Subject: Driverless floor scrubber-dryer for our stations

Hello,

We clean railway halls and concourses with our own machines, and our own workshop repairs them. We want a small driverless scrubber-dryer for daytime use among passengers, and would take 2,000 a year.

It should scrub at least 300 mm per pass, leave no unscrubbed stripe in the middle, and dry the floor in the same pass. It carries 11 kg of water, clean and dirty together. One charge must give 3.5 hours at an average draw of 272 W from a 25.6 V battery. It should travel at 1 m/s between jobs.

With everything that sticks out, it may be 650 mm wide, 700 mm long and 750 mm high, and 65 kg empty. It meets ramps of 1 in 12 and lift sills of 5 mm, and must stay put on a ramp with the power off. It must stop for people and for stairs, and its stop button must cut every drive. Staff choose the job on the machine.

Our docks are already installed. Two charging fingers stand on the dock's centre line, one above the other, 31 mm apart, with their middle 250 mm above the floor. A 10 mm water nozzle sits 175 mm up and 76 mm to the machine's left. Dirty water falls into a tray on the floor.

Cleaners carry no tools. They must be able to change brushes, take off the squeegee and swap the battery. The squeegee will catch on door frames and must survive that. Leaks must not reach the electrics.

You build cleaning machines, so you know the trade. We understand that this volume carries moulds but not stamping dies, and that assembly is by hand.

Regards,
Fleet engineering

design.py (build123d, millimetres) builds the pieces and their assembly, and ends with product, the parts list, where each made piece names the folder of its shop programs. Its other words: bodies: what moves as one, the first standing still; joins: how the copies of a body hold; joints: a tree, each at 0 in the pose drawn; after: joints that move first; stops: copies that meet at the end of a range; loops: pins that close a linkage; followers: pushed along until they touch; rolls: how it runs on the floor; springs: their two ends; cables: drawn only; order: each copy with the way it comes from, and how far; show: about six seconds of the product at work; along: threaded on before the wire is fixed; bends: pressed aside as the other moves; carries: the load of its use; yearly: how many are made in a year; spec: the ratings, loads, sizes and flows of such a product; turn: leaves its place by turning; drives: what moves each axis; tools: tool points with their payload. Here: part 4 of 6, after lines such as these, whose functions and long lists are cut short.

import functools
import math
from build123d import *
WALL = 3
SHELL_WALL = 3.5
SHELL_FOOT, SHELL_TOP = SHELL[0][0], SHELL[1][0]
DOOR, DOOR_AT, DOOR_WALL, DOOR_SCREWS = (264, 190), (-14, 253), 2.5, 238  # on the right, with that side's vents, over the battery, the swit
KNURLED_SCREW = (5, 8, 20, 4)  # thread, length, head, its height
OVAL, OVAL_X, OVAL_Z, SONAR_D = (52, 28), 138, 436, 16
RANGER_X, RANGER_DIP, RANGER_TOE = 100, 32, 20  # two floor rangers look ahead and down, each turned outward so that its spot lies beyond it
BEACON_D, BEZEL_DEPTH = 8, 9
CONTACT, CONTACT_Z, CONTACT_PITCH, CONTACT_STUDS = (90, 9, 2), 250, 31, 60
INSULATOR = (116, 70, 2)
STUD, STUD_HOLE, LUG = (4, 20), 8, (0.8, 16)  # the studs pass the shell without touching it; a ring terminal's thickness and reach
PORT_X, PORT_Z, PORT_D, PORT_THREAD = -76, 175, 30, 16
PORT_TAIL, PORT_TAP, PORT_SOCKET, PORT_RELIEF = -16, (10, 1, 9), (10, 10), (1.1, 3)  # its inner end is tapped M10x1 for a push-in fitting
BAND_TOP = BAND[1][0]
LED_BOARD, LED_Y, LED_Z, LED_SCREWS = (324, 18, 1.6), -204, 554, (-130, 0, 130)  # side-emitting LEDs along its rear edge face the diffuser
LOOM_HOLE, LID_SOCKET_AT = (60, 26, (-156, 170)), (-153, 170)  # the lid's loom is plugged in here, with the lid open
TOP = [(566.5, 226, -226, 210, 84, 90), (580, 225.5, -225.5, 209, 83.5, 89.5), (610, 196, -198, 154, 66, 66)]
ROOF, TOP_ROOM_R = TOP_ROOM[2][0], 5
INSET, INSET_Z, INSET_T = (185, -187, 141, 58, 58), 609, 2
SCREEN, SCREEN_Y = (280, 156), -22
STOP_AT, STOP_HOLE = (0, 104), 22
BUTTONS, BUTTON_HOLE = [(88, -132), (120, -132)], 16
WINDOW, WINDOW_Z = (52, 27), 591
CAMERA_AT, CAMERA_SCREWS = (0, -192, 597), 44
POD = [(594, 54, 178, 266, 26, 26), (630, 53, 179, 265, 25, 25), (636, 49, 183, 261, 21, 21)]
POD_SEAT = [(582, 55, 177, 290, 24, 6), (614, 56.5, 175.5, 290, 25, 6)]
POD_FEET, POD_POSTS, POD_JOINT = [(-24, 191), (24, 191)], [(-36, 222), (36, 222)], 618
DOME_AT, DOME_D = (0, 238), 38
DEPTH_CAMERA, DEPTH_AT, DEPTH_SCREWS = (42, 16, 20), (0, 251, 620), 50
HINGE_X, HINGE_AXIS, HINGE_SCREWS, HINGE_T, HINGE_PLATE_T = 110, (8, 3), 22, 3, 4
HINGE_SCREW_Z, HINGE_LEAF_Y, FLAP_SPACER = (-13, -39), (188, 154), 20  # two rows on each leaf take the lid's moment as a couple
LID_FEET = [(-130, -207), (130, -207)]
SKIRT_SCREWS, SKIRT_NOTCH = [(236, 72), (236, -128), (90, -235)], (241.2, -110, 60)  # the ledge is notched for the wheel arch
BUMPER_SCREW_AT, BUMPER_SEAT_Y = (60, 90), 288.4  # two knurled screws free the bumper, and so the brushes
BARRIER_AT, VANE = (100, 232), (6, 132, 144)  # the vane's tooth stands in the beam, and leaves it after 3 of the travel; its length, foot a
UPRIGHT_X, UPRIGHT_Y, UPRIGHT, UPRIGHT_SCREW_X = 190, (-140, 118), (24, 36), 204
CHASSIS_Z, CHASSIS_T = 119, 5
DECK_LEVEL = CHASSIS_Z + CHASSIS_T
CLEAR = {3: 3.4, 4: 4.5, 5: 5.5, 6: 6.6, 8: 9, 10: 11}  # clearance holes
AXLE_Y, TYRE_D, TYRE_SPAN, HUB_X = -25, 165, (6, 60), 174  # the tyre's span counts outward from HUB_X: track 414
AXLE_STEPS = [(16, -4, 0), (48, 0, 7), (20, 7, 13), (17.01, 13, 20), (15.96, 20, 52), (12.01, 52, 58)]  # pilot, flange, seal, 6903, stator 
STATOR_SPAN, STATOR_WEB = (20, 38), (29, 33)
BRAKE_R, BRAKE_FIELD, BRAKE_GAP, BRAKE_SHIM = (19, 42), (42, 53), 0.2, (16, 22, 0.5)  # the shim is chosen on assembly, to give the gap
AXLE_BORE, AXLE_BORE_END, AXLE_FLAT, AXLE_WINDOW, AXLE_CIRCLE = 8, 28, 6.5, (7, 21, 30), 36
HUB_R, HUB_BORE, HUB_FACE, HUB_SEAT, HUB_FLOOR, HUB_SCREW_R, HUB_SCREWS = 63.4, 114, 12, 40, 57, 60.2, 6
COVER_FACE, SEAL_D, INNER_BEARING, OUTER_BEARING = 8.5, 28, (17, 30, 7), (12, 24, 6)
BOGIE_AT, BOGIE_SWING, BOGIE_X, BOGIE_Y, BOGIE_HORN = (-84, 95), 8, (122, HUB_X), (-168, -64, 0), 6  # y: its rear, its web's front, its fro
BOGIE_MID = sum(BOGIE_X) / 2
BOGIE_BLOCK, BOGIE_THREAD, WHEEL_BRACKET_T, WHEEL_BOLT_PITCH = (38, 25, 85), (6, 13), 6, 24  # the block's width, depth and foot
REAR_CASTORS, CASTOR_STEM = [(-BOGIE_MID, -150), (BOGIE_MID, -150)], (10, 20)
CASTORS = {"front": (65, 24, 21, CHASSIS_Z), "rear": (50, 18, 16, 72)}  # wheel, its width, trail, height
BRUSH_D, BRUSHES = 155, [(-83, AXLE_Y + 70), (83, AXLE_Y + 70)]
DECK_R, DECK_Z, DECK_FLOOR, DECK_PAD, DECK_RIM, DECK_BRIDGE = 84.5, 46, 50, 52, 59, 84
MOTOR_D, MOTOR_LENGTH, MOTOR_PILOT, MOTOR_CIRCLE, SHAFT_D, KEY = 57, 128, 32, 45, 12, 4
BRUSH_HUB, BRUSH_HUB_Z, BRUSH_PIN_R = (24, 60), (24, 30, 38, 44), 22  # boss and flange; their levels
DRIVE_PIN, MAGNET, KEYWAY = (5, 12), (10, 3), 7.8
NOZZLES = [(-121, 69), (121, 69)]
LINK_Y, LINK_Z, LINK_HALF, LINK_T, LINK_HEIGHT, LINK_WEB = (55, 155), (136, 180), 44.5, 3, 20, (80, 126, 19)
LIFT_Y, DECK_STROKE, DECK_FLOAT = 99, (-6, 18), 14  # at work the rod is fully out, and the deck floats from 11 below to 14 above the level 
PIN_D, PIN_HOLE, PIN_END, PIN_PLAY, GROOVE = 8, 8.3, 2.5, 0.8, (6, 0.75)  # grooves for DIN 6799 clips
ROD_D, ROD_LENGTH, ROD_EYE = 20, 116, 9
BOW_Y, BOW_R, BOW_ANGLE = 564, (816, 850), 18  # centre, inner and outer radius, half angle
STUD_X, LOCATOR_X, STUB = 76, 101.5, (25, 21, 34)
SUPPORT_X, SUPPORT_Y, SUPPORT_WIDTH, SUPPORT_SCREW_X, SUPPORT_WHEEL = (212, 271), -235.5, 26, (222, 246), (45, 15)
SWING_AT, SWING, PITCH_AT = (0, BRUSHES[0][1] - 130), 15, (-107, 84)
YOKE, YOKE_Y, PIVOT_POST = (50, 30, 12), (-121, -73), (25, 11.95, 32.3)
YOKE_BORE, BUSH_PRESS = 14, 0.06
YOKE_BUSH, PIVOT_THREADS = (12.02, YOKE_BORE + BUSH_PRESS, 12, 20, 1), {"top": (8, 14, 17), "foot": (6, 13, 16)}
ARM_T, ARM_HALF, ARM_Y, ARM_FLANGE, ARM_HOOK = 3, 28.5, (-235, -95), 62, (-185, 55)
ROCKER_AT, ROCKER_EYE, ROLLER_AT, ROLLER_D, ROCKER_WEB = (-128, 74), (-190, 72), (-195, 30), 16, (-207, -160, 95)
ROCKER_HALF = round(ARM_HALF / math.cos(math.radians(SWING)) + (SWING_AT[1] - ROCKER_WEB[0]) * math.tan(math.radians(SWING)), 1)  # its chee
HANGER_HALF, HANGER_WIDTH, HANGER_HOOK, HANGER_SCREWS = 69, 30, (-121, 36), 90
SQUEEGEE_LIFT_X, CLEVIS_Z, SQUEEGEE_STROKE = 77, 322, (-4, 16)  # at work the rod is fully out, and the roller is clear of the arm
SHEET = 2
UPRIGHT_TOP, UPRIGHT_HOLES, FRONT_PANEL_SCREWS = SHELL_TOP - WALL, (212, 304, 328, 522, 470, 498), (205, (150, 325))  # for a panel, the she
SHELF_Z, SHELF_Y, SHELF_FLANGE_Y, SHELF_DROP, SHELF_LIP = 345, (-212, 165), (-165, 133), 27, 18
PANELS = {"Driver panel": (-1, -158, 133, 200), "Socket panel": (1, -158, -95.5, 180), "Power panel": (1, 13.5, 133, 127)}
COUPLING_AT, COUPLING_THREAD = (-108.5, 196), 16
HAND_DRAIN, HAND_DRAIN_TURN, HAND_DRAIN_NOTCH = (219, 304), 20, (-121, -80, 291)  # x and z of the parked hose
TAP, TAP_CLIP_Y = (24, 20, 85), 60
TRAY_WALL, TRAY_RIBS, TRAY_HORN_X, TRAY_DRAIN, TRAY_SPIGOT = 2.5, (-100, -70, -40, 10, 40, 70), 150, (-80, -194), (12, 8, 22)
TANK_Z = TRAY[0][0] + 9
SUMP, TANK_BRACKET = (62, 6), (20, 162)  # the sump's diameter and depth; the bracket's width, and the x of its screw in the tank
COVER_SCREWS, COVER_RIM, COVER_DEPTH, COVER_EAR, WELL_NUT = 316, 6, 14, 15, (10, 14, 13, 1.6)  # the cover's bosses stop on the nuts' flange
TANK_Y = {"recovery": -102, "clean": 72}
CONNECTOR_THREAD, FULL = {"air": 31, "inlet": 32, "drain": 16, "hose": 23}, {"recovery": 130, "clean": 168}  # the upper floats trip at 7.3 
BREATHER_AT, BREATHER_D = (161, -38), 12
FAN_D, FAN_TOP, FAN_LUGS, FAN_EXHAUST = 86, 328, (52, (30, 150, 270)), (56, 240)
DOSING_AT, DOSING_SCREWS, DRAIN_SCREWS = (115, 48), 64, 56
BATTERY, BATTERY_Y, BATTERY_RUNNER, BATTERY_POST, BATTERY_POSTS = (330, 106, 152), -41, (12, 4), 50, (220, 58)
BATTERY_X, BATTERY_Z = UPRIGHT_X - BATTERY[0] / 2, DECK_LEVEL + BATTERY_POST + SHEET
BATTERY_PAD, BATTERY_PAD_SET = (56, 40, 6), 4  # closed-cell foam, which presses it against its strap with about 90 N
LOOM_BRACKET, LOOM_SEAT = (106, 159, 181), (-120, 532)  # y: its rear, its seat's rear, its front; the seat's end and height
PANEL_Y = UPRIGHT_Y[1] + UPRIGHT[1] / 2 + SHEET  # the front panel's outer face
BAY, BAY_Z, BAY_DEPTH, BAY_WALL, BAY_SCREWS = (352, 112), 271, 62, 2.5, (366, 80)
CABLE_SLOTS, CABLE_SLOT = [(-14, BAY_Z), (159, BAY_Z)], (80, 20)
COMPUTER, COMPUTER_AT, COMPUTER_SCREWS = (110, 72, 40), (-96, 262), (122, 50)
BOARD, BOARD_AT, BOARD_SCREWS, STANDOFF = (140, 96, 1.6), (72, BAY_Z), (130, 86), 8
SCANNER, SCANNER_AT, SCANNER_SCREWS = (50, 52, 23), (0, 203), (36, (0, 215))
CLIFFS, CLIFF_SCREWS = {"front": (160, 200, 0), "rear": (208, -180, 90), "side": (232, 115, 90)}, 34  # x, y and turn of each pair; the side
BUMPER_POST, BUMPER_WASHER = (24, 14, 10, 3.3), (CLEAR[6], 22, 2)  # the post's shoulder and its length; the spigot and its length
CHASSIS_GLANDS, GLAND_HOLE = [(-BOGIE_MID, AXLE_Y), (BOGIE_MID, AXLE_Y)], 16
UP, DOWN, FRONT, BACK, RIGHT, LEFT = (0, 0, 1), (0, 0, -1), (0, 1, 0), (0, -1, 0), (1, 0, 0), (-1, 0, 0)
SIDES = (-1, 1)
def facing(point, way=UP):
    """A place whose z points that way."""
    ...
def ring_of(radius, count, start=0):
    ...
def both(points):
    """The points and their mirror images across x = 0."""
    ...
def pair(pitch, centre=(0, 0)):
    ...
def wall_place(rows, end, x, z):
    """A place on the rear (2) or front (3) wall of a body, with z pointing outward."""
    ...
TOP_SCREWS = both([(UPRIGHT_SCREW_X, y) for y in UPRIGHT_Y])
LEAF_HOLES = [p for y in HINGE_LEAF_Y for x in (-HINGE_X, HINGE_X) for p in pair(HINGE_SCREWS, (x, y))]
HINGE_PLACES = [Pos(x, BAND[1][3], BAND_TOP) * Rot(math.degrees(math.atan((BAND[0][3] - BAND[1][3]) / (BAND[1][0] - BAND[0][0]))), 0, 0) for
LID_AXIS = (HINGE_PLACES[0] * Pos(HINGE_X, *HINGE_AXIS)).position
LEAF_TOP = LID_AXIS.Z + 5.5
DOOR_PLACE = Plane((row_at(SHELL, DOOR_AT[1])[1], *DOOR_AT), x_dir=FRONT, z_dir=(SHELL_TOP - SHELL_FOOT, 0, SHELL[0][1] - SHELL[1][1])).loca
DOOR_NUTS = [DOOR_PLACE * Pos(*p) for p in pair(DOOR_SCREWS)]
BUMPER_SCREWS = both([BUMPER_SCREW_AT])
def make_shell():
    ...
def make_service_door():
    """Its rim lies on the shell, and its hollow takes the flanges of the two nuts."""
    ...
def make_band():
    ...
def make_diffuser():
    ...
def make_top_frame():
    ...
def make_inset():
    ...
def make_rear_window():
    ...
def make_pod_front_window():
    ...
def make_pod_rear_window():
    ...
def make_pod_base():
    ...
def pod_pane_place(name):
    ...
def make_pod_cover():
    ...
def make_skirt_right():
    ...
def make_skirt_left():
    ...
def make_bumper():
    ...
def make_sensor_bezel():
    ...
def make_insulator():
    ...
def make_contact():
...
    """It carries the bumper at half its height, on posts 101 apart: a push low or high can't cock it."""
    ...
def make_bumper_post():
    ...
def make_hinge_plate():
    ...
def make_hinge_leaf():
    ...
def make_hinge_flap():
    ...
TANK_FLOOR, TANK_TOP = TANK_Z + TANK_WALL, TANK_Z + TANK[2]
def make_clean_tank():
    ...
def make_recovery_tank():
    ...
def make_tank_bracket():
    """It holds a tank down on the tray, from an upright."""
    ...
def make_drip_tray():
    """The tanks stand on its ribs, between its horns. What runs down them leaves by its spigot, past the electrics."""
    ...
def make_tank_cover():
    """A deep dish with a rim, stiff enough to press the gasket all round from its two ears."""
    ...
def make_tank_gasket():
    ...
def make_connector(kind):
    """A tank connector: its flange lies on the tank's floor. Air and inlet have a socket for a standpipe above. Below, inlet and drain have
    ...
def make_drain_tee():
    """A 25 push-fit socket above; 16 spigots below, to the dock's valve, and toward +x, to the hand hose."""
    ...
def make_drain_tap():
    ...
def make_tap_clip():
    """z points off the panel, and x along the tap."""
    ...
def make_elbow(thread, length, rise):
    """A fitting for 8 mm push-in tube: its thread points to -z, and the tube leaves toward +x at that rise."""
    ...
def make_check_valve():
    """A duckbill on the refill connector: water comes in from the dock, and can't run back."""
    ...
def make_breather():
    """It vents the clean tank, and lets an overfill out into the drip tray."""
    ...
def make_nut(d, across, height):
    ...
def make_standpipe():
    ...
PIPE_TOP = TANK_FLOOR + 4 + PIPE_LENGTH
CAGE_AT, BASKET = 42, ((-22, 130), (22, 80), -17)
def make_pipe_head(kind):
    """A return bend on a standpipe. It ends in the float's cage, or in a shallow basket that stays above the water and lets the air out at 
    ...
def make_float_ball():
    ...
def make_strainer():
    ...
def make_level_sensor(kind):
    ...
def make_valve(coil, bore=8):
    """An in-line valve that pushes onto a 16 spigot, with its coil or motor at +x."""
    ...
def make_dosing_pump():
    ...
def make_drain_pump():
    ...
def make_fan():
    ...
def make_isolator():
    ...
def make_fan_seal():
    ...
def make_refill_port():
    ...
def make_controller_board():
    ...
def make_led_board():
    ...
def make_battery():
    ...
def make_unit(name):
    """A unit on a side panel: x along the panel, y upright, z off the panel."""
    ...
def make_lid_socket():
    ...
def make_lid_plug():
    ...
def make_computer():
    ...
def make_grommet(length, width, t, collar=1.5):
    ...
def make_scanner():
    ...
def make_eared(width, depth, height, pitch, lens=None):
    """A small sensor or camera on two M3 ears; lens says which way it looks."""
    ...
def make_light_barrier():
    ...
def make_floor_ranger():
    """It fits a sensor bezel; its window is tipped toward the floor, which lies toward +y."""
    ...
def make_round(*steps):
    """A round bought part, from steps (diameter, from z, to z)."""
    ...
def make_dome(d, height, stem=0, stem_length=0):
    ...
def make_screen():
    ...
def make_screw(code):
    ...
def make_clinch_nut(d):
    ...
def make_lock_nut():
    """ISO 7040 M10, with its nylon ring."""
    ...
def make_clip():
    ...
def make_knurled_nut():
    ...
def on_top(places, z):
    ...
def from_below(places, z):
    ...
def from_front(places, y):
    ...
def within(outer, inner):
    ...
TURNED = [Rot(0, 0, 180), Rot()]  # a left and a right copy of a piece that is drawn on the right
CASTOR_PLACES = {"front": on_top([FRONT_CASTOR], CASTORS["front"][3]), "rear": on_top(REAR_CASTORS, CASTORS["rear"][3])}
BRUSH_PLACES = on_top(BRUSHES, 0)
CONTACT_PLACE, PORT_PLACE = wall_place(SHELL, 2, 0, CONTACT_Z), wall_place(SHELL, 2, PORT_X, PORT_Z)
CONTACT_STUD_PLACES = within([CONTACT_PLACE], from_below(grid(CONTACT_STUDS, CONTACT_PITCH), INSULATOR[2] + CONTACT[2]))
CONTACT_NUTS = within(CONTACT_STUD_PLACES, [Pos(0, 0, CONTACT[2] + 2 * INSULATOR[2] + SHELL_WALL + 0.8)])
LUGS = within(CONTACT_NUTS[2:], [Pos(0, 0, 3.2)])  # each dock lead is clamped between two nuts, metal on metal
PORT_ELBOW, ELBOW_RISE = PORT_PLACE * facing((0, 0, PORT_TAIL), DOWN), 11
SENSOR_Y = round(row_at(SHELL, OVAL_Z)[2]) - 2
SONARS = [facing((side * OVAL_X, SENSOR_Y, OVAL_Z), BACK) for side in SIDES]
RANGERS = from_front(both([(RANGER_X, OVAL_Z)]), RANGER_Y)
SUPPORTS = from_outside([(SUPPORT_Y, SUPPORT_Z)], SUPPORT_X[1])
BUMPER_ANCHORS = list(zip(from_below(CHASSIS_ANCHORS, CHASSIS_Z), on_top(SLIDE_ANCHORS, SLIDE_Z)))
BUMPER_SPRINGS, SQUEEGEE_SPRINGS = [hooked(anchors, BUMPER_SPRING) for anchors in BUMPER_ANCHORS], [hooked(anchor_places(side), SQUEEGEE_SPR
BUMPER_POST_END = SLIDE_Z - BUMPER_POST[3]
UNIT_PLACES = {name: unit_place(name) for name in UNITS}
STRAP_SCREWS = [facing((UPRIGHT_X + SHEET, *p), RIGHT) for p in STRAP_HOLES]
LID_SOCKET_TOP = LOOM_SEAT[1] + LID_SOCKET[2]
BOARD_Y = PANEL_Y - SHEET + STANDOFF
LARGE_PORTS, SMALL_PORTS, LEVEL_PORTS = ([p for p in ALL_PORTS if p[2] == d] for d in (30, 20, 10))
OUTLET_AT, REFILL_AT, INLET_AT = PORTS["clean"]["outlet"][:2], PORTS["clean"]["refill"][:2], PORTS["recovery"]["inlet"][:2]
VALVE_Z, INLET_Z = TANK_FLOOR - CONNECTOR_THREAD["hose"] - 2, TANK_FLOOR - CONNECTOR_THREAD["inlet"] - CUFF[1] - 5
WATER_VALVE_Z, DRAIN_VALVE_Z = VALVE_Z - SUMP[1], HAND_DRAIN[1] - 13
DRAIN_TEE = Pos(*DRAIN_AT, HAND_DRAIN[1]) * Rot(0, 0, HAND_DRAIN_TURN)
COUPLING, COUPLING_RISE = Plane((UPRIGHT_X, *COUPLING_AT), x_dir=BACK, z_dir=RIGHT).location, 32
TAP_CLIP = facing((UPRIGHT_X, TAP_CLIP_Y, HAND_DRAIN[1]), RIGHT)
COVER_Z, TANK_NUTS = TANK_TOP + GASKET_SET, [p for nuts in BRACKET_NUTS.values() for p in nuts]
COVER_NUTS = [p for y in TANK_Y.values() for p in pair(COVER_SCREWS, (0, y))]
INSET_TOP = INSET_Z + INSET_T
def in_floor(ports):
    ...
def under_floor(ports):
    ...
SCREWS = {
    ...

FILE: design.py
    **{name: ("ISO7380 M4x8", from_below(holes, UNDER_SHELF - 4)) for name, holes in SHELF_HOLES.items()},
    "Fan screw": ("ISO7380 M4x8", from_below(FAN_HOLES, FAN_TOP - 4)),
    "Front panel screw": ("ISO7380 M4x6", from_front(FRONT_PANEL_HOLES, PANEL_Y)),
    "Computer screw": ("ISO7380 M4x8", from_front(COMPUTER_HOLES, PANEL_Y + 3)),
    "Board screw": ("ISO7380 M3x6", from_front(BOARD_HOLES, BOARD_Y + BOARD[2])),
    "Cover screw": ("ISO7380 M4x8", from_front(BAY_HOLES, PANEL_Y + BAY_WALL)),
    "Scanner screw": ("ISO7380 M4x10", from_below(pair(*SCANNER_SCREWS), CHASSIS_Z)),
    "Cliff screw": ("ISO7380 M3x6", on_top(CLIFF_HOLES, DECK_LEVEL + 2)),
    "Barrier screw": ("ISO7380 M3x6", on_top(BARRIER_HOLES, DECK_LEVEL + 2)),
    "Bumper screw": ("ISO7380 M6x25", from_below(BUMPER_POSTS, BUMPER_POST_END - BUMPER_WASHER[2])),
    "Skirt screw": ("ISO7380 M4x20", on_top(both(SKIRT_SCREWS), SHELL_FOOT)),
    "Band screw": ("ISO7380 M5x40", on_top(TOP_SCREWS, BAND_TOP)),
    "LED board screw": ("TAPPING 2.9x9.5", from_below([(x, LED_Y) for x in LED_SCREWS], LED_Z - LED_BOARD[2])),
    "Hinge screw": ("ISO7380 M4x10", within(HINGE_PLACES, from_front(pair(HINGE_SCREWS, (0, HINGE_SCREW_Z[0])), HINGE_T))),
    "Collar screw": ("ISO7380 M4x16", within(HINGE_PLACES, from_front(pair(HINGE_SCREWS, (0, HINGE_SCREW_Z[1])), HINGE_T))),
    "Flap screw": ("TAPPING 4.2x13", from_below(LEAF_HOLES[:4], LEAF_TOP - HINGE_T)),
    "Spacer screw": ("TAPPING 4.2x32", from_below(LEAF_HOLES[4:], LEAF_TOP - HINGE_T)),
    "Camera screw": ("TAPPING 2.9x9.5", from_below(pair(CAMERA_SCREWS, CAMERA_AT), CAMERA_AT[2] - 2)),
    "Depth camera screw": ("TAPPING 2.9x9.5", from_below(pair(DEPTH_SCREWS, DEPTH_AT), DEPTH_AT[2] - 2)),
    "Pod foot screw": ("TAPPING 2.9x9.5", from_below(POD_FEET, POD_SEAT[0][0] - WALL)),
    "Pod screw": ("TAPPING 2.9x9.5", from_below(POD_POSTS, POD_JOINT - 2)),
}

# Each pin: its name, its middle, and the side that its two clips come from.
PIN_PLACES = [*[("Link pin", (0, y, z), way) for y, way in zip(LINK_Y, (BACK, FRONT)) for z in LINK_Z], ("Link pin", (0, LIFT_Y, LIFT_PIN_Z), FRONT), ("Pitch pin", (0, *PITCH_AT), DOWN),
              *[("Rocker pin", (side * (HANGER_HALF + ROCKER_HALF) / 2, *ROCKER_AT), DOWN) for side in SIDES], ("Roller pin", (0, *ROLLER_AT), DOWN),
              ("Eye pin", ((SQUEEGEE_LIFT_X + ROD_D / 2 + ROCKER_HALF) / 2, *ROCKER_EYE), BACK), ("Clevis pin", (*SQUEEGEE_LIFT_AT, CLEVIS_Z), BACK),
              *[("Bogie pin", (side * BOGIE_MID, *BOGIE_AT), DOWN) for side in SIDES]]
CLIPS = [Plane(at, x_dir=-Vector(way), z_dir=RIGHT).location * Pos(0, 0, side * (PINS[name][0] + GROOVE[1]) / 2 - 0.35) for name, at, way in PIN_PLACES for side in SIDES]


def behind(name, grip):
    """Where the nuts of those screws sit."""
    return [place * facing((0, 0, -grip), DOWN) for place in SCREWS[name][1]]


def upright_at(place):
    x, y, _ = place.position
    return f"Upright-{1 + 2 * (x > 0) + (y > 0)}"


def panel_at(place):
    x, y, _ = place.position
    return next(name + "-1" for name, (side, rear, front, _) in PANELS.items() if side * x > 0 and rear < y < front)


# The threads in 2 mm sheet are self-clinching nuts. Each: the copy that it is pressed into, and its place.
CLINCHED = {
    "Press nut": [(upright_at(p), p) for p in behind("Upright screw", CHASSIS_T + SHEET) + behind("Band screw", BAND_TOP - UPRIGHT_TOP + SHEET)]
                 + [("Shelf-1", place * facing((0, 0, -2 * SHEET), DOWN)) for place in STRAP_SCREWS],
    "Clinch nut": [*[(upright_at(p), p) for p in behind("Front panel screw", 2 * SHEET)], *[(panel_at(p), p) for p in behind("Panel screw", 2 * SHEET) + behind("Unit screw", 4 + SHEET) + behind("Clip screw", 2 * SHEET)],
                   *[(f"Tank bracket-{k}", p) for k, p in enumerate(behind("Tank bracket screw", 2 * SHEET), 1)], *[("Loom bracket-1", p) for p in behind("Loom bracket screw", 2 * SHEET) + behind("Lid socket screw", 2 + SHEET)],
                   *[("Shelf-1", p) for p in behind("Shelf screw", 2 * SHEET) + on_top(SHELF_NUTS, SHELF_Z)], *[("Front panel-1", p) for p in behind("Computer screw", 3 + SHEET) + behind("Cover screw", BAY_WALL + SHEET)]],
}


def each(places, piece):
    return [place * piece for place in places]


def screws(name):
    return each(SCREWS[name][1], make_screw(SCREWS[name][0]))


def pin_places(name):
    return [facing(at, RIGHT) for kind, at, _ in PIN_PLACES if kind == name]


if __name__ == "__main__":
    assembly = Compound(children=[
        Pos(0, 0, CHASSIS_Z) * make_chassis(),  # Chassis-1
        *each([Pos(0, y) * turn for turn in TURNED for y in UPRIGHT_Y], make_upright()),  # Upright
        *[place * make_clinch_nut(5) for _, place in CLINCHED["Press nut"]],  # Press nut
        *[place * make_clinch_nut(4) for _, place in CLINCHED["Clinch nut"]],  # Clinch nut
        Pos() * make_shelf(),  # Shelf-1
        Pos(UPRIGHT_X - SHEET, 0) * make_power_panel(),  # Power panel-1
        Pos(UPRIGHT_X - SHEET, 0) * make_socket_panel(),  # Socket panel-1
        Pos(-UPRIGHT_X, 0) * make_driver_panel(),  # Driver panel-1
        Pos() * make_front_panel(),  # Front panel-1
        Pos() * make_left_wheel_bracket(),  # Left wheel bracket-1
        Pos() * make_wheel_bracket(),  # Wheel bracket-1
        *each(on_top(BOGIE_BLOCKS, 0), make_bogie_block()),  # Bogie block
        *each([facing((x + side * (BOGIE_X[1] - BOGIE_MID - WHEEL_BRACKET_T), *BOGIE_AT), (-side, 0, 0)) for x, _ in BOGIE_BLOCKS for side in SIDES], make_bush(PIN_D + 0.06, 10 + BUSH_PRESS, WHEEL_BRACKET_T, 15, 0.8)),  # Bogie bush
        *each(on_top(both([(ARCH_X, AXLE_Y)]), DECK_LEVEL), make_wheel_arch()),  # Wheel arch
        *each(WHEELS, make_wheel_axle()),  # Wheel axle
        *each(within(WHEELS, from_below([(0, 0)], AXLE_STEPS[0][1])), make_bush(6.4, AXLE_BORE, 6, 11, WHEEL_BRACKET_T + AXLE_STEPS[0][1])),  # Lead bush
        *each(WHEELS, make_stator()),  # Wheel stator
        *each(WHEELS, make_magnet_ring()),  # Wheel magnet ring
        *each(WHEELS, make_brake_field()),  # Brake field
        *each(within(WHEELS, [Pos(0, 0, STATOR_SPAN[1] - 1)]), make_ring(*BRAKE_SHIM)),  # Brake shim
        *each(WHEELS, make_brake_armature()),  # Brake armature
        *each(WHEELS, make_brake_spring()),  # Brake spring
        *each(WHEELS, make_hub_shell()),  # Hub shell
        *each(WHEELS, make_hub_cover()),  # Hub cover
        *each(WHEELS, make_tyre()),  # Tyre
        *each(within(WHEELS, [Pos(0, 0, AXLE_STEPS[3][1])]), bearing_rings(*INNER_BEARING)[0]),  # Cover bearing inner ring
        *each(within(WHEELS, [Pos(0, 0, AXLE_STEPS[3][1])]), bearing_rings(*INNER_BEARING)[1]),  # Cover bearing outer ring
        *each(within(WHEELS, [Pos(0, 0, AXLE_STEPS[5][1])]), bearing_rings(*OUTER_BEARING)[0]),  # Shell bearing inner ring
        *each(within(WHEELS, [Pos(0, 0, AXLE_STEPS[5][1])]), bearing_rings(*OUTER_BEARING)[1]),  # Shell bearing outer ring
        *each(within(WHEELS, [Pos(0, 0, COVER_FACE)]), make_ring(AXLE_STEPS[2][0], SEAL_D, 4)),  # Hub seal
        *each(within(WHEELS, [Pos(0, 0, HUB_FACE)]), make_ring(44, 56, 2.5)),  # Encoder ring
        *each(CASTOR_PLACES["front"], make_castor_top("front")),  # Front castor plate
        *each(CASTOR_PLACES["front"], make_castor_fork("front")),  # Front castor fork
        *each(within(CASTOR_PLACES["front"], [castor_axle("front") * facing((0, 0, 0), RIGHT)]), make_small_wheel(*CASTORS["front"][:2])),  # Front castor wheel
        *each(within(CASTOR_PLACES["rear"], [Pos(0, 0, WHEEL_BRACKET_T)]), make_lock_nut()),  # Castor nut
        *each(CASTOR_PLACES["rear"], make_castor_top("rear")),  # Rear castor stem
        *each(CASTOR_PLACES["rear"], make_castor_fork("rear")),  # Rear castor fork
        *each(within(CASTOR_PLACES["rear"], [castor_axle("rear") * facing((0, 0, 0), RIGHT)]), make_small_wheel(*CASTORS["rear"][:2])),  # Rear castor wheel
        Pos() * make_deck(),  # Deck-1
        *each(within([Pos(0, LINK_Y[0])], TURNED), make_deck_post()),  # Deck post
        *each([Pos(0, 0, z) for z in LINK_Z], make_deck_link()),  # Deck link
        *each([facing((side * (LINK_HALF - LINK_T), y, z), (-side, 0, 0)) for z in LINK_Z for side in SIDES for y in LINK_Y], make_bush(PIN_D + 0.06, 10 + BUSH_PRESS, LINK_T, 15, 0.8)),  # Link bush
        Pos() * make_link_bracket(),  # Link bracket-1
        *each(on_top(LINK_BRACKET_HOLES, DECK_LEVEL + LINK_T), make_ring(4.3, 9, 0.8)),  # Link bracket washer
        Pos(0, LIFT_Y) * make_deck_actuator(),  # Deck actuator-1
        Pos(0, LIFT_Y, LIFT_PIN_Z) * make_hollow_rod(),  # Deck actuator rod-1
        Pos(0, LIFT_Y, LIFT_PIN_Z) * make_rod_eye(),  # Deck actuator eye-1
        Pos(0, LIFT_Y, DECK_SPRING_Z) * make_deck_spring(),  # Deck spring-1
        *each(BRUSH_PLACES, make_brush_motor()),  # Brush motor
        *each(BRUSH_PLACES, make_brush_shaft()),  # Brush shaft
        *each(BRUSH_PLACES, make_key()),  # Key
        *each(BRUSH_PLACES, make_brush_hub()),  # Brush hub
        *each(within(BRUSH_PLACES, on_top(ring_of(BRUSH_PIN_R, 3), BRUSH_HUB_Z[0])), make_round((DRIVE_PIN[0], 0, DRIVE_PIN[1]))),  # Drive pin
        *each(within(BRUSH_PLACES, on_top(ring_of(BRUSH_PIN_R, 3, 60), BRUSH_HUB_Z[1])), make_round((MAGNET[0], 0, MAGNET[1]))),  # Brush magnet
        *each(from_below(BRUSHES, BRUSH_HUB_Z[0]), make_ring(5.3, 15, 1.2)),  # Brush hub washer
        *each(BRUSH_PLACES, make_brush()),  # Brush
        *each(BRUSH_PLACES, make_brush_plate()),  # Brush plate
        *each(on_top(NOZZLES, DECK_PAD), make_nozzle()),  # Nozzle
        *each(SPLASHES, make_splash_skirt()),  # Splash skirt
        *each(SPLASHES, make_splash_strap()),  # Splash strap
        Pos(*SWING_AT) * make_pivot_post(),  # Pivot post-1
        Pos(0, 0, PITCH_AT[1]) * make_yoke(),  # Yoke-1
        *each([facing((*SWING_AT, PITCH_AT[1] + side * YOKE[1] / 2), (0, 0, side)) for side in SIDES], make_bush(*YOKE_BUSH)),  # Yoke bush
        facing((0, *PITCH_AT), RIGHT) * make_joint_ring(),  # Joint ring-1
        facing((0, *PITCH_AT), RIGHT) * make_joint_ball(),  # Joint ball-1
        *each(from_below([SWING_AT], PIVOT_FOOT), make_ring(6.4, 18, 1.6)),  # Yoke washer
        Pos() * make_squeegee_arm(),  # Squeegee arm-1
        STUB_PLACE * make_hose_stub(),  # Hose stub-1
        *each([STUB_PLACE * Pos(0, 0, STUB[2]), facing((*INLET_AT, INLET_Z), DOWN)], make_hose_cuff()),  # Hose cuff
        *each(SQUEEGEE_SPRINGS, make_squeegee_spring()),  # Squeegee spring
        *each([*anchor_places(-1), *anchor_places(1), *BUMPER_ANCHORS[0], *BUMPER_ANCHORS[1]], make_spring_anchor()),  # Spring anchor
        Pos() * make_rocker_hanger(),  # Rocker hanger-1
        Pos() * make_rocker(),  # Rocker-1
        facing((0.5 - ROCKER_HALF, *ROLLER_AT), RIGHT) * make_roller(),  # Roller-1
        Pos(*SQUEEGEE_LIFT_AT, UNDER_SHELF) * make_clevis(),  # Clevis-1
        Pos(*SQUEEGEE_LIFT_AT) * make_squeegee_actuator(),  # Squeegee actuator-1
        Pos(SQUEEGEE_LIFT_X, *ROCKER_EYE) * make_rod(),  # Squeegee actuator rod-1
        BOW * make_carrier(),  # Carrier-1
        BOW * make_rear_blade(),  # Rear blade-1
        BOW * make_front_blade(),  # Front blade-1
        BOW * make_rear_strap(),  # Rear strap-1
        BOW * make_front_strap(),  # Front strap-1
        *[BOW * Rot(0, 0, side * (BOW_ANGLE - 0.4)) * Pos(BOW_MID, 0) * make_end_plug() for side in SIDES],  # End plug
        *each(on_top(STUDS, ARM_Z + ARM_T), make_knurled_nut()),  # Knurled nut
        *each(within([Pos(0, SUPPORT_Y)], TURNED), make_support_bracket()),  # Support bracket
        *each(SUPPORTS, make_shoulder_screw()),  # Support axle
        *each(within(SUPPORTS, from_below([(0, 0)], -ARM_T)), make_nut(6, 10, 3)),  # Support nut
        *each(within(SUPPORTS, [Pos(0, 0, 8)]), make_small_wheel(*SUPPORT_WHEEL)),  # Support wheel
        *each(pin_places("Link pin"), make_link_pin()),  # Link pin
        *each(pin_places("Pitch pin"), make_pitch_pin()),  # Pitch pin
        *each(pin_places("Rocker pin"), make_rocker_pin()),  # Rocker pin
        *each(pin_places("Roller pin"), make_roller_pin()),  # Roller pin
        *each(pin_places("Eye pin"), make_eye_pin()),  # Eye pin
        *each(pin_places("Clevis pin"), make_clevis_pin()),  # Clevis pin
        *each(pin_places("Bogie pin"), make_bogie_pin()),  # Bogie pin
        *each(CLIPS, make_clip()),  # Clip
        Pos() * make_battery_tray(),  # Battery tray-1
        *each(on_top(TRAY_SCREWS, DECK_LEVEL), make_battery_post()),  # Battery post
        facing((UPRIGHT_X - BATTERY[0] - BATTERY_PAD_SET, BATTERY_Y, BATTERY_Z + 30), RIGHT) * make_battery_pad(),  # Battery pad-1
        Pos(BATTERY_X, BATTERY_Y, BATTERY_Z) * make_battery(),  # Battery-1
        Pos(0, BATTERY_Y) * make_battery_strap(),  # Battery strap-1
        Pos(0, 0, SHELF_Z) * make_tank_mat(),  # Tank mat-1
        Pos() * make_drip_tray(),  # Drip tray-1
        Pos(*TRAY_DRAIN, CHASSIS_Z - 8) * make_ring(TRAY_SPIGOT[0] - 0.5, 16, 230),  # Tray hose-1
        Pos(0, TANK_Y["recovery"], TANK_Z) * make_recovery_tank(),  # Recovery tank-1
        Pos(0, TANK_Y["clean"], TANK_Z) * make_clean_tank(),  # Clean tank-1
        *each([Pos(0, y) * turn for turn in TURNED for y in UPRIGHT_Y], make_tank_bracket()),  # Tank bracket
        *each([Pos(0, y, TANK_TOP) for y in TANK_Y.values()], make_tank_gasket()),  # Tank gasket
        *each([Pos(0, y, COVER_Z) for y in TANK_Y.values()], make_tank_cover()),  # Tank cover
        *each(on_top(COVER_NUTS + TANK_NUTS, TANK_TOP) + DOOR_NUTS, make_bush(5, *WELL_NUT)),  # Well nut
        *each(on_top(COVER_NUTS, COVER_Z + WALL), make_round((5, -14, 0), (10, 0, 7.5), (20, 7.5, 11.5))),  # Thumb screw
        Pos(BREATHER_AT[0], TANK_Y["clean"] + BREATHER_AT[1], TANK_TOP) * make_breather(),  # Breather-1
        Pos(*FAN_AT, TANK_FLOOR) * make_connector("air"),  # Pipe connector-1
        Pos(*INLET_AT, TANK_FLOOR) * make_connector("inlet"),  # Inlet connector-1
        *each(in_floor([DRAIN_AT]), make_connector("drain")),  # Drain connector
        *each(under_floor(LARGE_PORTS), make_nut(30, 41, 8)),  # Pipe connector nut
        *each(in_floor(SMALL_PORTS), make_connector("hose")),  # Hose connector
        *each(under_floor(SMALL_PORTS), make_nut(20, 26, 7)),  # Hose connector nut
        Pos(*LEVEL_PORTS[0][:2], TANK_FLOOR) * make_level_sensor("recovery"),  # Recovery level sensor-1
        Pos(*LEVEL_PORTS[1][:2], TANK_FLOOR) * make_level_sensor("clean"),  # Clean level sensor-1
        *each(under_floor(LEVEL_PORTS), make_nut(10, 16, 5)),  # Level sensor nut
        *each(on_top([FAN_AT, INLET_AT], TANK_FLOOR + 4), make_standpipe()),  # Standpipe
        Pos(*FAN_AT, PIPE_TOP) * make_pipe_head("cage"),  # Float cage-1
        Pos(FAN_AT[0], FAN_AT[1] + CAGE_AT, PIPE_TOP - 53) * make_float_ball(),  # Float ball-1
        Pos(*INLET_AT, PIPE_TOP) * make_pipe_head("bag"),  # Filter bag-1
        Pos(*OUTLET_AT, TANK_FLOOR - SUMP[1] + 4) * make_strainer(),  # Strainer-1
        Pos(*REFILL_AT, TANK_FLOOR + 4) * make_check_valve(),  # Check valve-1
        DRAIN_TEE * make_drain_tee(),  # Drain tee-1

        facing((HAND_DRAIN[0], TAP[1], HAND_DRAIN[1]), FRONT) * Rot(0, 0, 180) * make_drain_tap(),  # Drain tap-1
        TAP_CLIP * make_tap_clip(),  # Tap clip-1
        Pos(*DRAIN_AT, DRAIN_VALVE_Z) * make_valve(34, 12),  # Drain valve-1
        Pos(*OUTLET_AT, WATER_VALVE_Z) * Rot(0, 0, 180) * make_valve(26),  # Water valve-1
        Pos(*REFILL_AT, VALVE_Z) * Rot(0, 0, 180) * make_valve(26),  # Fill valve-1
        COUPLING * make_elbow(COUPLING_THREAD, 20, COUPLING_RISE),  # Refill coupling-1
        COUPLING * facing((0, 0, -SHEET), DOWN) * make_nut(COUPLING_THREAD, 19, 4),  # Coupling nut-1
        Pos(*DOSING_AT, UNDER_SHELF) * make_dosing_pump(),  # Dosing pump-1
        Pos(*DRAIN_AT, DECK_LEVEL) * make_drain_pump(),  # Drain pump-1
        Pos(*DRAIN_AT, DECK_LEVEL + 63) * make_ring(15, 21, 61),  # Drain hose-1
        Pos(*DRAIN_AT, CHASSIS_Z - 47) * make_ring(15, 21, 46),  # Drain spout-1
        Pos(*EXHAUST_AT, CHASSIS_Z - 5) * make_ring(25, 31, 164),  # Exhaust silencer-1
        *each(on_top(FAN_HOLES, FAN_TOP), make_isolator()),  # Fan isolator
        Pos(*FAN_AT, FAN_TOP) * make_fan_seal(),  # Fan seal-1
        Pos(*FAN_AT, FAN_TOP) * make_fan(),  # Fan-1
        UNIT_PLACES["Wheel driver"] * make_unit("Wheel driver"),  # Wheel driver-1
        UNIT_PLACES["Brush driver"] * make_unit("Brush driver"),  # Brush driver-1
        UNIT_PLACES["Shell socket"] * make_unit("Shell socket"),  # Shell socket-1
        UNIT_PLACES["Fuse box"] * make_unit("Fuse box"),  # Fuse box-1
        UNIT_PLACES["Main switch"] * make_unit("Main switch"),  # Main switch-1
        UNIT_PLACES["Contactor"] * make_unit("Contactor"),  # Contactor-1
        UNIT_PLACES["Dock diode"] * make_unit("Dock diode"),  # Dock diode-1
        UNIT_PLACES["Safety relay"] * make_unit("Safety relay"),  # Safety relay-1
        UNIT_PLACES["Converter"] * make_unit("Converter"),  # Converter-1
        UNIT_PLACES["Speaker"] * make_unit("Speaker"),  # Speaker-1
        *each(from_front([COMPUTER_AT], PANEL_Y), make_computer()),  # Computer
        *each(from_front(BOARD_HOLES, PANEL_Y - SHEET), make_ring(3, 4.2, STANDOFF)),  # Standoff
        *each(from_front([BOARD_AT], BOARD_Y), make_controller_board()),  # Controller board
        *each(within(from_front(CABLE_SLOTS, PANEL_Y - SHEET), [Rot(0, 0, 90)]), make_grommet(*CABLE_SLOT, SHEET)),  # Panel grommet
        *each(on_top(CHASSIS_GLANDS, CHASSIS_Z), make_grommet(GLAND_HOLE, GLAND_HOLE, CHASSIS_T)),  # Chassis grommet
        *each(from_front([(0, BAY_Z)], PANEL_Y), make_electronics_cover()),  # Electronics cover
        Pos(*SCANNER_AT, DECK_LEVEL) * make_scanner(),  # Scanner-1
        *each([Pos(x, y, DECK_LEVEL) * Rot(0, 0, turn) for x, y, turn in CLIFF_SPOTS], make_eared(26, 14, 12, CLIFF_SCREWS, DOWN)),  # Cliff sensor
        Pos() * make_bumper_slide(),  # Bumper slide-1
        *each(on_top(both([BARRIER_AT]), DECK_LEVEL), make_light_barrier()),  # Light barrier
        *each(BUMPER_SPRINGS, make_bumper_spring()),  # Bumper spring
        *each(from_below(BUMPER_POSTS, CHASSIS_Z), make_bumper_post()),  # Bumper post
        *each(from_below(BUMPER_POSTS, BUMPER_POST_END), make_ring(*BUMPER_WASHER)),  # Bumper washer
        Pos() * make_bumper(),  # Bumper-1
        Pos() * make_skirt_left(),  # Skirt left-1
        Pos() * make_skirt_right(),  # Skirt right-1
        Pos() * make_shell(),  # Shell-1
        DOOR_PLACE * make_service_door(),  # Service door-1
        *each(from_front(BUMPER_SCREWS, BUMPER_SEAT_Y) + within(DOOR_NUTS, [Pos(0, 0, WELL_NUT[3] + DOOR_WALL)]) + STRAP_SCREWS, make_round((KNURLED_SCREW[0], -KNURLED_SCREW[1], 0), (KNURLED_SCREW[2], 0, KNURLED_SCREW[3]))),  # Knurled screw
        *each(SONARS + RANGERS, make_sensor_bezel()),  # Sensor bezel
        *each([place * Rot(0, 0, -side * RANGER_TOE) for side, place in zip(SIDES, RANGERS)], make_floor_ranger()),  # Floor ranger
        *each(SONARS, make_round((SONAR_D + 3, -16, -2.5), (SONAR_D, -2.5, 0))),  # Ultrasonic sensor
        facing((0, SENSOR_Y + 1, OVAL_Z), BACK) * make_round((BEACON_D, -12, 0)),  # Beacon receiver-1
        *[CONTACT_PLACE * Pos(0, 0, z) * make_insulator() for z in (0, -SHELL_WALL - INSULATOR[2])],  # Insulator
        *[CONTACT_PLACE * Pos(0, side * CONTACT_PITCH / 2, INSULATOR[2]) * make_contact() for side in SIDES],  # Contact
        *each(CONTACT_STUD_PLACES, make_round((STUD[0], 0, STUD[1]))),  # Contact stud
        *each(within(CONTACT_NUTS, [Pos(0, 0, -0.8)]), make_ring(4.3, 9, 0.8)),  # Contact washer
        *each(CONTACT_NUTS + within(LUGS, [Pos(0, 0, LUG[0] + 0.5)]), make_nut(STUD[0], 7, 3.2)),  # Contact nut
        *each(LUGS, make_ring_terminal()),  # Ring terminal
        *each(within(LUGS, [Pos(0, 0, LUG[0])]), make_ring(4.3, 9, 0.5)),  # Terminal washer
        PORT_PLACE * make_refill_port(),  # Refill port-1
        PORT_ELBOW * make_elbow(PORT_TAP[0], 7, ELBOW_RISE),  # Port elbow-1
        PORT_PLACE * facing((0, 0, -SHELL_WALL), DOWN) * make_nut(PORT_THREAD, 24, 8),  # Port nut-1
        Pos() * make_band(),  # Band-1
        Pos(*LOOM_HOLE[2], BAND_TOP - WALL) * make_grommet(*LOOM_HOLE[:2], WALL, 4.5),  # Loom grommet-1
        Pos() * make_loom_bracket(),  # Loom bracket-1
        Pos(*LID_SOCKET_AT, LOOM_SEAT[1]) * make_lid_socket(),  # Lid socket-1
        Pos(*LID_SOCKET_AT, LID_SOCKET_TOP) * make_lid_plug(),  # Lid plug-1
        Pos() * make_diffuser(),  # Diffuser-1
        facing((0, LED_Y, LED_Z), DOWN) * make_led_board(),  # LED board-1
        *each([hinge * facing((0, -depth, z), BACK) for z, depth in zip(HINGE_SCREW_Z, (WALL, 2 * WALL + 0.07)) for hinge in HINGE_PLACES], make_hinge_plate()),  # Hinge plate
        *each(HINGE_PLACES, make_hinge_leaf()),  # Hinge leaf
        *[Pos(side * HINGE_X, LID_AXIS.Y, LID_AXIS.Z) * make_hinge_flap() for side in SIDES],  # Hinge flap
        *each(on_top(LEAF_HOLES[4:], LEAF_TOP), make_ring(CLEAR[4], 8, FLAP_SPACER)),  # Flap spacer
        *each(from_below(LID_FEET, BAND_TOP), make_round((10, -3, 0))),  # Lid foot
        Pos() * make_top_frame(),  # Top frame-1
        Pos(0, 0, INSET_Z) * make_inset(),  # Inset-1
        Pos(0, SCREEN_Y, INSET_Z) * make_screen(),  # Screen-1
        Pos(*STOP_AT, INSET_TOP) * make_round((STOP_HOLE, -38, 0), (30, 0, 9)),  # Stop button-1
        Pos(*STOP_AT, INSET_TOP + 12) * make_dome(30, 9, 14, 3),  # Stop knob-1
        facing((*STOP_AT, ROOF), DOWN) * make_nut(STOP_HOLE, 27, 6),  # Stop button nut-1
        *each(on_top(BUTTONS, INSET_TOP), make_round((BUTTON_HOLE, -24, 0), (22, 0, 3), (15, 3, 5))),  # Push button
        *each(from_below(BUTTONS, ROOF), make_nut(BUTTON_HOLE, 19, 4)),  # Push button nut
        wall_place(TOP, 2, 0, WINDOW_Z) * make_rear_window(),  # Rear window-1
        facing(CAMERA_AT, DOWN) * make_eared(32, 14, 16, CAMERA_SCREWS, FRONT),  # Docking camera-1
        Pos() * make_pod_base(),  # Pod base-1
        Pos() * make_pod_cover(),  # Pod cover-1
        pod_pane_place("front") * make_pod_front_window(),  # Pod front window-1
        pod_pane_place("rear") * make_pod_rear_window(),  # Pod rear window-1
        facing(DEPTH_AT, DOWN) * make_eared(*DEPTH_CAMERA, DEPTH_SCREWS, BACK),  # Depth camera-1
        Pos(*DOME_AT, POD[2][0]) * make_dome(DOME_D, 11, DOME_D - 20.2, 8),  # Dome camera-1
        *screws("Hub screw"),  # Hub screw
        *screws("Brake screw"),  # Brake screw
        *screws("Axle screw"),  # Axle screw
        *screws("Wheel bolt"),  # Wheel bolt
        *screws("Front castor screw"),  # Front castor screw
        *screws("Pivot screw"),  # Pivot screw
        *screws("Yoke screw"),  # Yoke screw
        *screws("Hanger screw"),  # Hanger screw
        *screws("Link bracket screw"),  # Link bracket screw
        *screws("Deck post screw"),  # Deck post screw
        *screws("Motor screw"),  # Motor screw
        *screws("Brush hub screw"),  # Brush hub screw
        *screws("Splash screw"),  # Splash screw
        *screws("Blade screw"),  # Blade screw
        *screws("Support screw"),  # Support screw
        *screws("Squeegee stud"),  # Squeegee stud
        *screws("Locating screw"),  # Locating screw
        *screws("Tray screw"),  # Tray screw
        *screws("Arch screw"),  # Arch screw
        *screws("Drain pump screw"),  # Drain pump screw
        *screws("Upright screw"),  # Upright screw
        *screws("Panel screw"),  # Panel screw
        *screws("Shelf screw"),  # Shelf screw
        *screws("Tank bracket screw"),  # Tank bracket screw
        *screws("Loom bracket screw"),  # Loom bracket screw
        *screws("Lid socket screw"),  # Lid socket screw
        *screws("Tank screw"),  # Tank screw
        *screws("Clip screw"),  # Clip screw
        *screws("Unit screw"),  # Unit screw
        *screws("Fan screw"),  # Fan screw
        *screws("Front panel screw"),  # Front panel screw
        *screws("Computer screw"),  # Computer screw
        *screws("Board screw"),  # Board screw
        *screws("Cover screw"),  # Cover screw
        *screws("Scanner screw"),  # Scanner screw
        *screws("Cliff screw"),  # Cliff screw
        *screws("Barrier screw"),  # Barrier screw
        *screws("Bumper screw"),  # Bumper screw
        *screws("Skirt screw"),  # Skirt screw
        *screws("Band screw"),  # Band screw
        *screws("LED board screw"),  # LED board screw
        *screws("Hinge screw"),  # Hinge screw
        *screws("Collar screw"),  # Collar screw
        *screws("Flap screw"),  # Flap screw
        *screws("Spacer screw"),  # Spacer screw
        *screws("Camera screw"),  # Camera screw
        *screws("Depth camera screw"),  # Depth camera screw
        *screws("Pod foot screw"),  # Pod foot screw
        *screws("Pod screw"),  # Pod screw
        *screws("Actuator screw"),  # Actuator screw
        *screws("Clevis screw"),  # Clevis screw
        *screws("Dosing pump screw"),  # Dosing pump screw
    ])


# ---------------------------------------------------------------- the product
def made(material, finish, **more):
    return {"material": material, "finish": finish, **more}


def bought(name, finish, material, grams, **more):
    return {"bought": name, "finish": finish, "material": material, "grams": grams, **more}


def thread(male, d, pitch, z0, z1, at=(0, 0)):
    return {"male": male, "d": d, "pitch": pitch, "from": [*at, z0], "to": [*at, z1]}


def nut(name, d, pitch, height, grams):
    return bought(name, "grey plastic", "PA6", grams, threads=[thread(False, d, pitch, 0, height)])


STEEL, STAINLESS, ALUMINIUM, BLACK = "mild steel S235", "stainless steel 304", "aluminium 6061-T6", "black plastic"
MOTOR_KIT = "frameless outrunner kit 24 V 5 A 5 N m, 27 slots, 30 poles, with Hall sensors and 4096-count encoder head"
BRAKE = "power-off permanent-magnet brake 24 V 6 W 5 N m, 84 mm"
ARMATURE = BRAKE + ": armature on its riveted flat spring"
GEARMOTOR = "brushless geared motor 24 V 80 W, 15:1, with Hall sensors and a sealed output shaft"
DISC_BRUSH = "disc brush 155 mm with flared nylon bristles that sweep 171 mm, and a steel drive plate"
DECK_ACTUATOR = "linear actuator 24 V 500 N 50 mm 10 mm/s, flange mount, free-sliding eye, self-locking, with end switches and Hall feedback"
SQUEEGEE_ACTUATOR = DECK_ACTUATOR.replace("flange mount, free-sliding eye", "clevis mount")
CASTOR_65, CASTOR_50 = "swivel castor 65 mm 50 kg, plate mount", "swivel castor 50 mm 30 kg, stem M10x20"
HINGE, STOP, FLOAT = "one-way friction torque hinge with stop, 2.5 N m closing and 1 N m opening", "emergency stop button 22 mm, latching, two channels", "ball float shut-off for 25 mm pipe"

MADE = {
    "Chassis": made(STEEL, "black paint"), "Upright": made(STEEL, "black paint"), "Shelf": made(STEEL, "grey paint"), "Front panel": made(STEEL, "black paint"),
    "Power panel": made(STEEL, "grey paint"), "Driver panel": made(STEEL, "grey paint"), "Wheel bracket": made(STEEL, "zinc steel"), "Left wheel bracket": made(STEEL, "zinc steel"), "Wheel arch": made("ABS", BLACK),
    "Wheel axle": made("stainless steel 303", "stainless steel"), "Hub shell": made("aluminium A380", "aluminium"), "Hub cover": made("aluminium A380", "aluminium"), "Tyre": made("rubber NR", "dark grey rubber"),
    "Bogie block": made(ALUMINIUM, "aluminium"), "Deck": made("aluminium A380", "dark grey paint"), "Deck post": made(STEEL, "zinc steel"), "Deck link": made(STEEL, "zinc steel"),
    "Link bracket": made(STEEL, "black paint"), "Deck spring": made(STAINLESS, "stainless steel"), "Brush hub": made(ALUMINIUM, "aluminium"),
    "Splash skirt": made("rubber EPDM", "black rubber"), "Splash strap": made(STAINLESS, "stainless steel"),
    "Pivot post": made("stainless steel 303", "stainless steel"), "Yoke": made(ALUMINIUM, "aluminium"), "Squeegee arm": made(STAINLESS, "black paint"), "Hose stub": made(STAINLESS, "black paint"),
    "Squeegee spring": made(STAINLESS, "stainless steel"), "Rocker hanger": made(STEEL, "black paint"), "Rocker": made(STEEL, "black paint"), "Roller": made("acetal (POM)", BLACK),
    "Carrier": made("aluminium 6063-T6", "black paint"), "Rear blade": made("rubber NR", "black rubber"), "Front blade": made("rubber NR", "black rubber"), "End plug": made("rubber NR", "black rubber"),
    "Rear strap": made(STAINLESS, "dark grey paint"), "Front strap": made(STAINLESS, "dark grey paint"), "Support bracket": made(STEEL, "black paint"),
    **{name: made("stainless steel 303", "stainless steel") for name in PINS},
    "Battery tray": made(STEEL, "zinc steel"), "Battery pad": made("foam", "black foam"), "Battery strap": made(STEEL, "zinc steel"), "Tank mat": made("rubber EPDM", "black rubber"),
    "Recovery tank": made("HDPE", "#70767c plastic"), "Clean tank": made("HDPE", "#cfe3ee plastic"), "Tank gasket": made("foam", "black foam"), "Tank cover": made("PA6-GF30", "#2a7fc0 plastic"),
    "Drip tray": made("PP", "grey plastic"), "Tank bracket": made(STEEL, "zinc steel"), "Service door": made("ABS", "#eef2f7 plastic"),
    "Standpipe": made("PVC", "grey plastic"), "Fan seal": made("foam", "black foam"), "Controller board": made("FR4", "green plastic"), "LED board": made("FR4", "white plastic"),
    "Electronics cover": made("PC-ABS V0", BLACK), "Bumper slide": made(STEEL, "zinc steel"), "Bumper spring": made(STAINLESS, "stainless steel"), "Bumper post": made("brass C360", "brass"),
    "Bumper": made("ABS", "#17181b plastic"), "Skirt left": made("ABS", "#17181b plastic"), "Skirt right": made("ABS", "#17181b plastic"), "Shell": made("ABS", "#eef2f7 plastic"),
    "Sensor bezel": made("ABS", BLACK), "Insulator": made("PC V0", "#eef2f7 plastic"), "Refill port": made("brass C360", "chrome"),
    "Contact": made("phosphor bronze", "#26282b nickel"),  # black nickel
    "Band": made("PC-ABS", "#0b0b0d plastic"), "Diffuser": made("PC", "#3fd2ff plastic"), "Hinge plate": made(STEEL, "zinc steel"), "Top frame": made("PC-ABS", "#a8bccd plastic"), "Inset": made("acrylic", "#2b2b2c plastic"),
    "Rear window": made("acrylic", BLACK), "Pod base": made("ABS", "#b9cbdb plastic"), "Pod cover": made("ABS", "#b9cbdb plastic"), "Pod front window": made("acrylic", BLACK), "Pod rear window": made("acrylic", "#3c5a70 plastic"),
    "Socket panel": made(STEEL, "grey paint"), "Loom bracket": made(STEEL, "zinc steel"),
}
BOUGHT = {
    "Wheel stator": bought(MOTOR_KIT + ": stator with its coils", "copper", "electrical steel M400-50A", 760), "Wheel magnet ring": bought(MOTOR_KIT + ": rotor with its magnets", "blackened steel", STEEL, 320),
    "Brake field": bought(BRAKE + ": field", "zinc steel", STEEL, 400), "Brake armature": bought(ARMATURE, "blackened steel", STEEL, 82),
    "Brake spring": bought(ARMATURE, "blackened steel", "spring steel", 9, flexible=True), "Brake shim": bought("shim ring DIN 988 16x22, 0.1 to 1", "steel", STEEL, 0.7),
    "Cover bearing inner ring": {"bought": "BEARING 6903"}, "Cover bearing outer ring": {"bought": "BEARING 6903"}, "Shell bearing inner ring": {"bought": "BEARING 6901"}, "Shell bearing outer ring": {"bought": "BEARING 6901"},
    "Lead bush": bought("cable bush 6x8", "black rubber", "rubber EPDM", 0.3), "Hub seal": bought("shaft seal 20x28x4", "black rubber", "rubber NBR", 3), "Encoder ring": bought("multipole encoder ring 44x56x2.5", "dark grey plastic", "PA6", 9),
    "Front castor plate": bought(CASTOR_65, "zinc steel", STEEL, 210), "Front castor fork": bought(CASTOR_65, "zinc steel", STEEL, 170), "Front castor wheel": bought(CASTOR_65, "grey rubber", "TPU", 80),
    "Rear castor stem": bought(CASTOR_50, "zinc steel", STEEL, 70, threads=[thread(True, CASTOR_STEM[0], 1.5, 0, CASTOR_STEM[1])]), "Rear castor fork": bought(CASTOR_50, "zinc steel", STEEL, 80), "Rear castor wheel": bought(CASTOR_50, "dark grey rubber", "TPU", 35),
    "Link bush": bought("flanged polymer bush 8x10x3.8", "#d8c9a0 plastic", "acetal (POM)", 0.3), "Yoke bush": bought("flanged polymer bush 12x14x13", "#d8c9a0 plastic", "acetal (POM)", 1),
    "Bogie bush": bought("flanged polymer bush 8x10x6.8", "#d8c9a0 plastic", "acetal (POM)", 0.4),
    **{name: bought("spherical plain bearing GE 8 C, 8x16x8, stainless, PTFE-lined", "stainless steel", STAINLESS, 3.5) for name in ("Joint ring", "Joint ball")},
    "Deck actuator": bought(DECK_ACTUATOR, "aluminium", ALUMINIUM, 720), "Deck actuator rod": bought(DECK_ACTUATOR, "stainless steel", STAINLESS, 110), "Deck actuator eye": bought(DECK_ACTUATOR, "stainless steel", STAINLESS, 70),
    "Squeegee actuator": bought(SQUEEGEE_ACTUATOR, "aluminium", ALUMINIUM, 760), "Squeegee actuator rod": bought(SQUEEGEE_ACTUATOR, "chrome", "steel C45", 120),
    "Clevis": bought("actuator mounting bracket for an 8 mm pin", "zinc steel", STEEL, 70),
    "Brush motor": bought(GEARMOTOR, "black paint", STEEL, 1350, threads=[thread(False, 5, 0.8, DECK_PAD, DECK_PAD + 10, p) for p in ring_of(MOTOR_CIRCLE / 2, 4, 45)]),
    "Brush shaft": bought(GEARMOTOR, "stainless steel", STAINLESS, 60, threads=[thread(False, 5, 0.8, BRUSH_HUB_Z[0] + 0.3, BRUSH_HUB_Z[0] + 13.3)]),
    "Key": bought("parallel key DIN 6885 A 4x4x14", "steel", "steel C45", 2), "Drive pin": {"bought": "ISO2338 5x12"}, "Brush magnet": {"bought": "MAGNET 10x3"},
    "Brush": bought(DISC_BRUSH, "#1f62c8 plastic", "PA6", 225), "Brush plate": bought(DISC_BRUSH, "zinc steel", STEEL, 36),
    "Brush hub washer": bought("large washer ISO 7093 M5", "stainless steel", STAINLESS, 1.5), "Bumper washer": bought("large washer DIN 440 M6, 6.6x22x2", "stainless steel", STAINLESS, 5.5), "Yoke washer": bought("large washer ISO 7093 M6", "stainless steel", STAINLESS, 3),
    "Nozzle": bought("push-in fitting 8 mm, M10x1", "nickel", "brass C360", 14, threads=[thread(True, 10, 1, 0, -8)]),
    "Spring anchor": bought("spring anchor M3 with a cross hole", "stainless steel", STAINLESS, 2, threads=[thread(True, 3, 0.5, 0, -4)]),
    "Exhaust silencer": bought("foam-lined push-on silencer 25 mm", "dark grey plastic", "PVC", 45), "Drain hose": bought("hose 15x21, 61 long", "black rubber", "rubber EPDM", 12), "Drain spout": bought("hose 15x21, 46 long", "black rubber", "rubber EPDM", 9),
    "Knurled nut": {"bought": "DIN466 M8", "finish": "chrome"}, "Clip": {"bought": "DIN6799 6"}, "Castor nut": {"bought": "ISO7040 M10"}, "Support nut": {"bought": "ISO4035 M6"}, "Link bracket washer": {"bought": "ISO7089 M4"},
    "Press nut": {"bought": "CLINCH M5"}, "Clinch nut": {"bought": "CLINCH M4"}, "Hose cuff": bought("cuff for a 25 mm stretch hose", "dark grey rubber", "rubber EPDM", 12),
    "Support axle": bought("shoulder screw ISO 7379 8x16, thread M6", "stainless steel", STAINLESS, 13, threads=[thread(True, 6, 1, 0, -9)]),
    "Support wheel": bought("polyurethane wheel 45x15 with a plain 8 mm bore", "#7f9fc4 plastic", "TPU", 28),
    "Battery": bought("lithium iron phosphate pack 25.6 V 40 Ah with protection, balancing, thermistor and a charge gauge on CAN", "#27456e plastic", "ABS", 9000),
    "Battery post": bought("hexagon spacer M5x50, 10 across flats, male and female", "zinc steel", STEEL, 33, threads=[thread(True, 5, 0.8, 0, -8), thread(False, 5, 0.8, BATTERY_POST, BATTERY_POST - 10)]),
    "Pipe connector": bought("tank connector with gasket, for 25 mm pipe, M30x1.5", "grey plastic", "PVC", 30, threads=[thread(True, 30, 1.5, 0, -CONNECTOR_THREAD["air"])]),
    "Inlet connector": bought("tank connector with gasket, 25 mm pipe to 25 mm spigot, M30x1.5", "grey plastic", "PVC", 36, threads=[thread(True, 30, 1.5, 0, -CONNECTOR_THREAD["inlet"])]), "Pipe connector nut": nut("back nut M30x1.5", 30, 1.5, 8, 5),
    "Hose connector": bought("tank connector with gasket and a 16 mm spigot, M20x1.5", "grey plastic", "PVC", 14, threads=[thread(True, 20, 1.5, 0, -CONNECTOR_THREAD["hose"])]), "Hose connector nut": nut("back nut M20x1.5", 20, 1.5, 7, 3),
    "Drain connector": bought("flush tank connector with gasket and a 25 mm spigot, M30x1.5", "grey plastic", "PVC", 22, threads=[thread(True, 30, 1.5, 0, -CONNECTOR_THREAD["drain"])]),
    "Drain tee": bought("tee, 25 mm push-fit to two barbed 16 mm spigots", "grey plastic", "PVC", 30), "Drain tap": bought("drain tap with a bonded cuff for 16 mm stretch hose", "yellow plastic", "PP", 24),
    "Tap clip": bought("spring clip for 24 mm, screw mount", BLACK, "PA6", 5), "Tray hose": bought("hose 11.5x16, 230 long", "black rubber", "rubber EPDM", 26),
    "Refill coupling": bought("panel quick coupling M16x1 with an elbow insert, valved on both sides, for 8 mm push-in tube", "white plastic", "acetal (POM)", 16, threads=[thread(True, COUPLING_THREAD, 1, 0, -12)]),
    "Coupling nut": nut("panel nut M16x1", COUPLING_THREAD, 1, 4, 1), "Port elbow": bought("push-in elbow 8 mm, M10x1", "nickel", "brass C360", 22, threads=[thread(True, *PORT_TAP[:2], 0, -7)]),
    **{kind.title() + " level sensor": bought(f"stem level switch {level} mm with two floats and gasket, M10x1", "white plastic", "PP", 30, threads=[thread(True, 10, 1, 0, -23)]) for kind, level in FULL.items()}, "Level sensor nut": nut("back nut M10x1", 10, 1, 5, 1),
    "Float cage": bought(FLOAT, "grey plastic", "PVC", 55), "Float ball": bought(FLOAT, "orange plastic", "PP", 7, rattles=True), "Filter bag": bought("inlet bend with a clip-on debris basket, for 25 mm pipe", "white plastic", "PVC", 85),
    "Well nut": bought("sealed rivet nut M5 for plastics", "nickel", "brass C360", 5, threads=[thread(False, 5, 0.8, -WELL_NUT[1], WELL_NUT[3])]),
    "Thumb screw": bought("knurled thumb screw M5x14", "stainless steel", STAINLESS, 14, threads=[thread(True, 5, 0.8, 0, -14)]),
    "Knurled screw": bought("low knurled screw DIN 653 M5x8", "stainless steel", STAINLESS, 11, threads=[thread(True, KNURLED_SCREW[0], 0.8, 0, -KNURLED_SCREW[1])]),
    "Strainer": bought("plug-in mesh strainer 12 mm", "white plastic", "PP", 8), "Check valve": bought("plug-in duckbill check valve 12 mm", "black rubber", "rubber EPDM", 5),
    "Breather": bought("push-in tank vent and overflow 12 mm", "black rubber", "rubber EPDM", 2),
    "Drain valve": bought("motorised ball valve 24 V 5 W, self-closing, 16 mm push-fit", BLACK, "PA6", 160),
    **{name: bought("solenoid valve 24 V 5 W, normally closed, 16 to 8 mm push-fit", BLACK, "PA6", 95) for name in ("Water valve", "Fill valve")},
    "Dosing pump": bought("twin-outlet dosing pump 24 V 8 W, 0.4 l/min", "dark grey plastic", "PA6", 260), "Drain pump": bought("in-line drain pump 24 V 20 W, 8 l/min", BLACK, "PA6", 240),
    "Fan": bought("brushless bypass suction fan 24 V 250 W, 18 kPa, with its driver", "aluminium", ALUMINIUM, 1050),
    "Fan isolator": bought("rubber isolator 15x15, M4 male and female", "black rubber", "rubber NR", 8, threads=[thread(True, 4, 0.7, UNDER_SHELF - FAN_TOP, UNDER_SHELF - FAN_TOP + 5), thread(False, 4, 0.7, 0, 6)]),
    "Wheel driver": bought("two-axis brushless servo driver 24 V, 15 A peak a channel, with two brake outputs and CAN in and out", "black paint", ALUMINIUM, 430), "Brush driver": bought("two-channel brushless driver 24 V, 10 A peak a channel, with supply and CAN in and out", "black paint", ALUMINIUM, 190),
    "Fuse box": bought("panel fuse box 32 V with a minus bar and seven blade fuses: 40, 30, 20, 15, 7.5, 7.5 and 3 A", BLACK, "PA6", 130), "Main switch": bought("battery isolator switch 48 V 100 A", "red plastic", "PA6", 90),
    "Contactor": bought("DC contactor 24 V coil 2 W, 50 A", BLACK, "PA6", 160), "Safety relay": bought("two-channel safety relay 24 V 2 W", "yellow plastic", "PA6", 150),
    "Dock diode": bought("ideal diode module 60 V 30 A, with an open-collector output that shows when it conducts", "aluminium", ALUMINIUM, 30),
    "Lid socket": bought("sealed 44-way panel socket", BLACK, "PA6", 30), "Lid plug": bought("right-angle 44-way latching plug, with a 2-way outlet in its hood", "dark grey plastic", "PA6", 18),
    "Shell socket": bought("sealed panel socket, 9-way and 2-way 30 A, with latching plugs", BLACK, "PA6", 30), "Floor ranger": bought("time-of-flight range sensor 16 mm, 5 V, 2 m, with a slanted window", BLACK, "PC", 8),
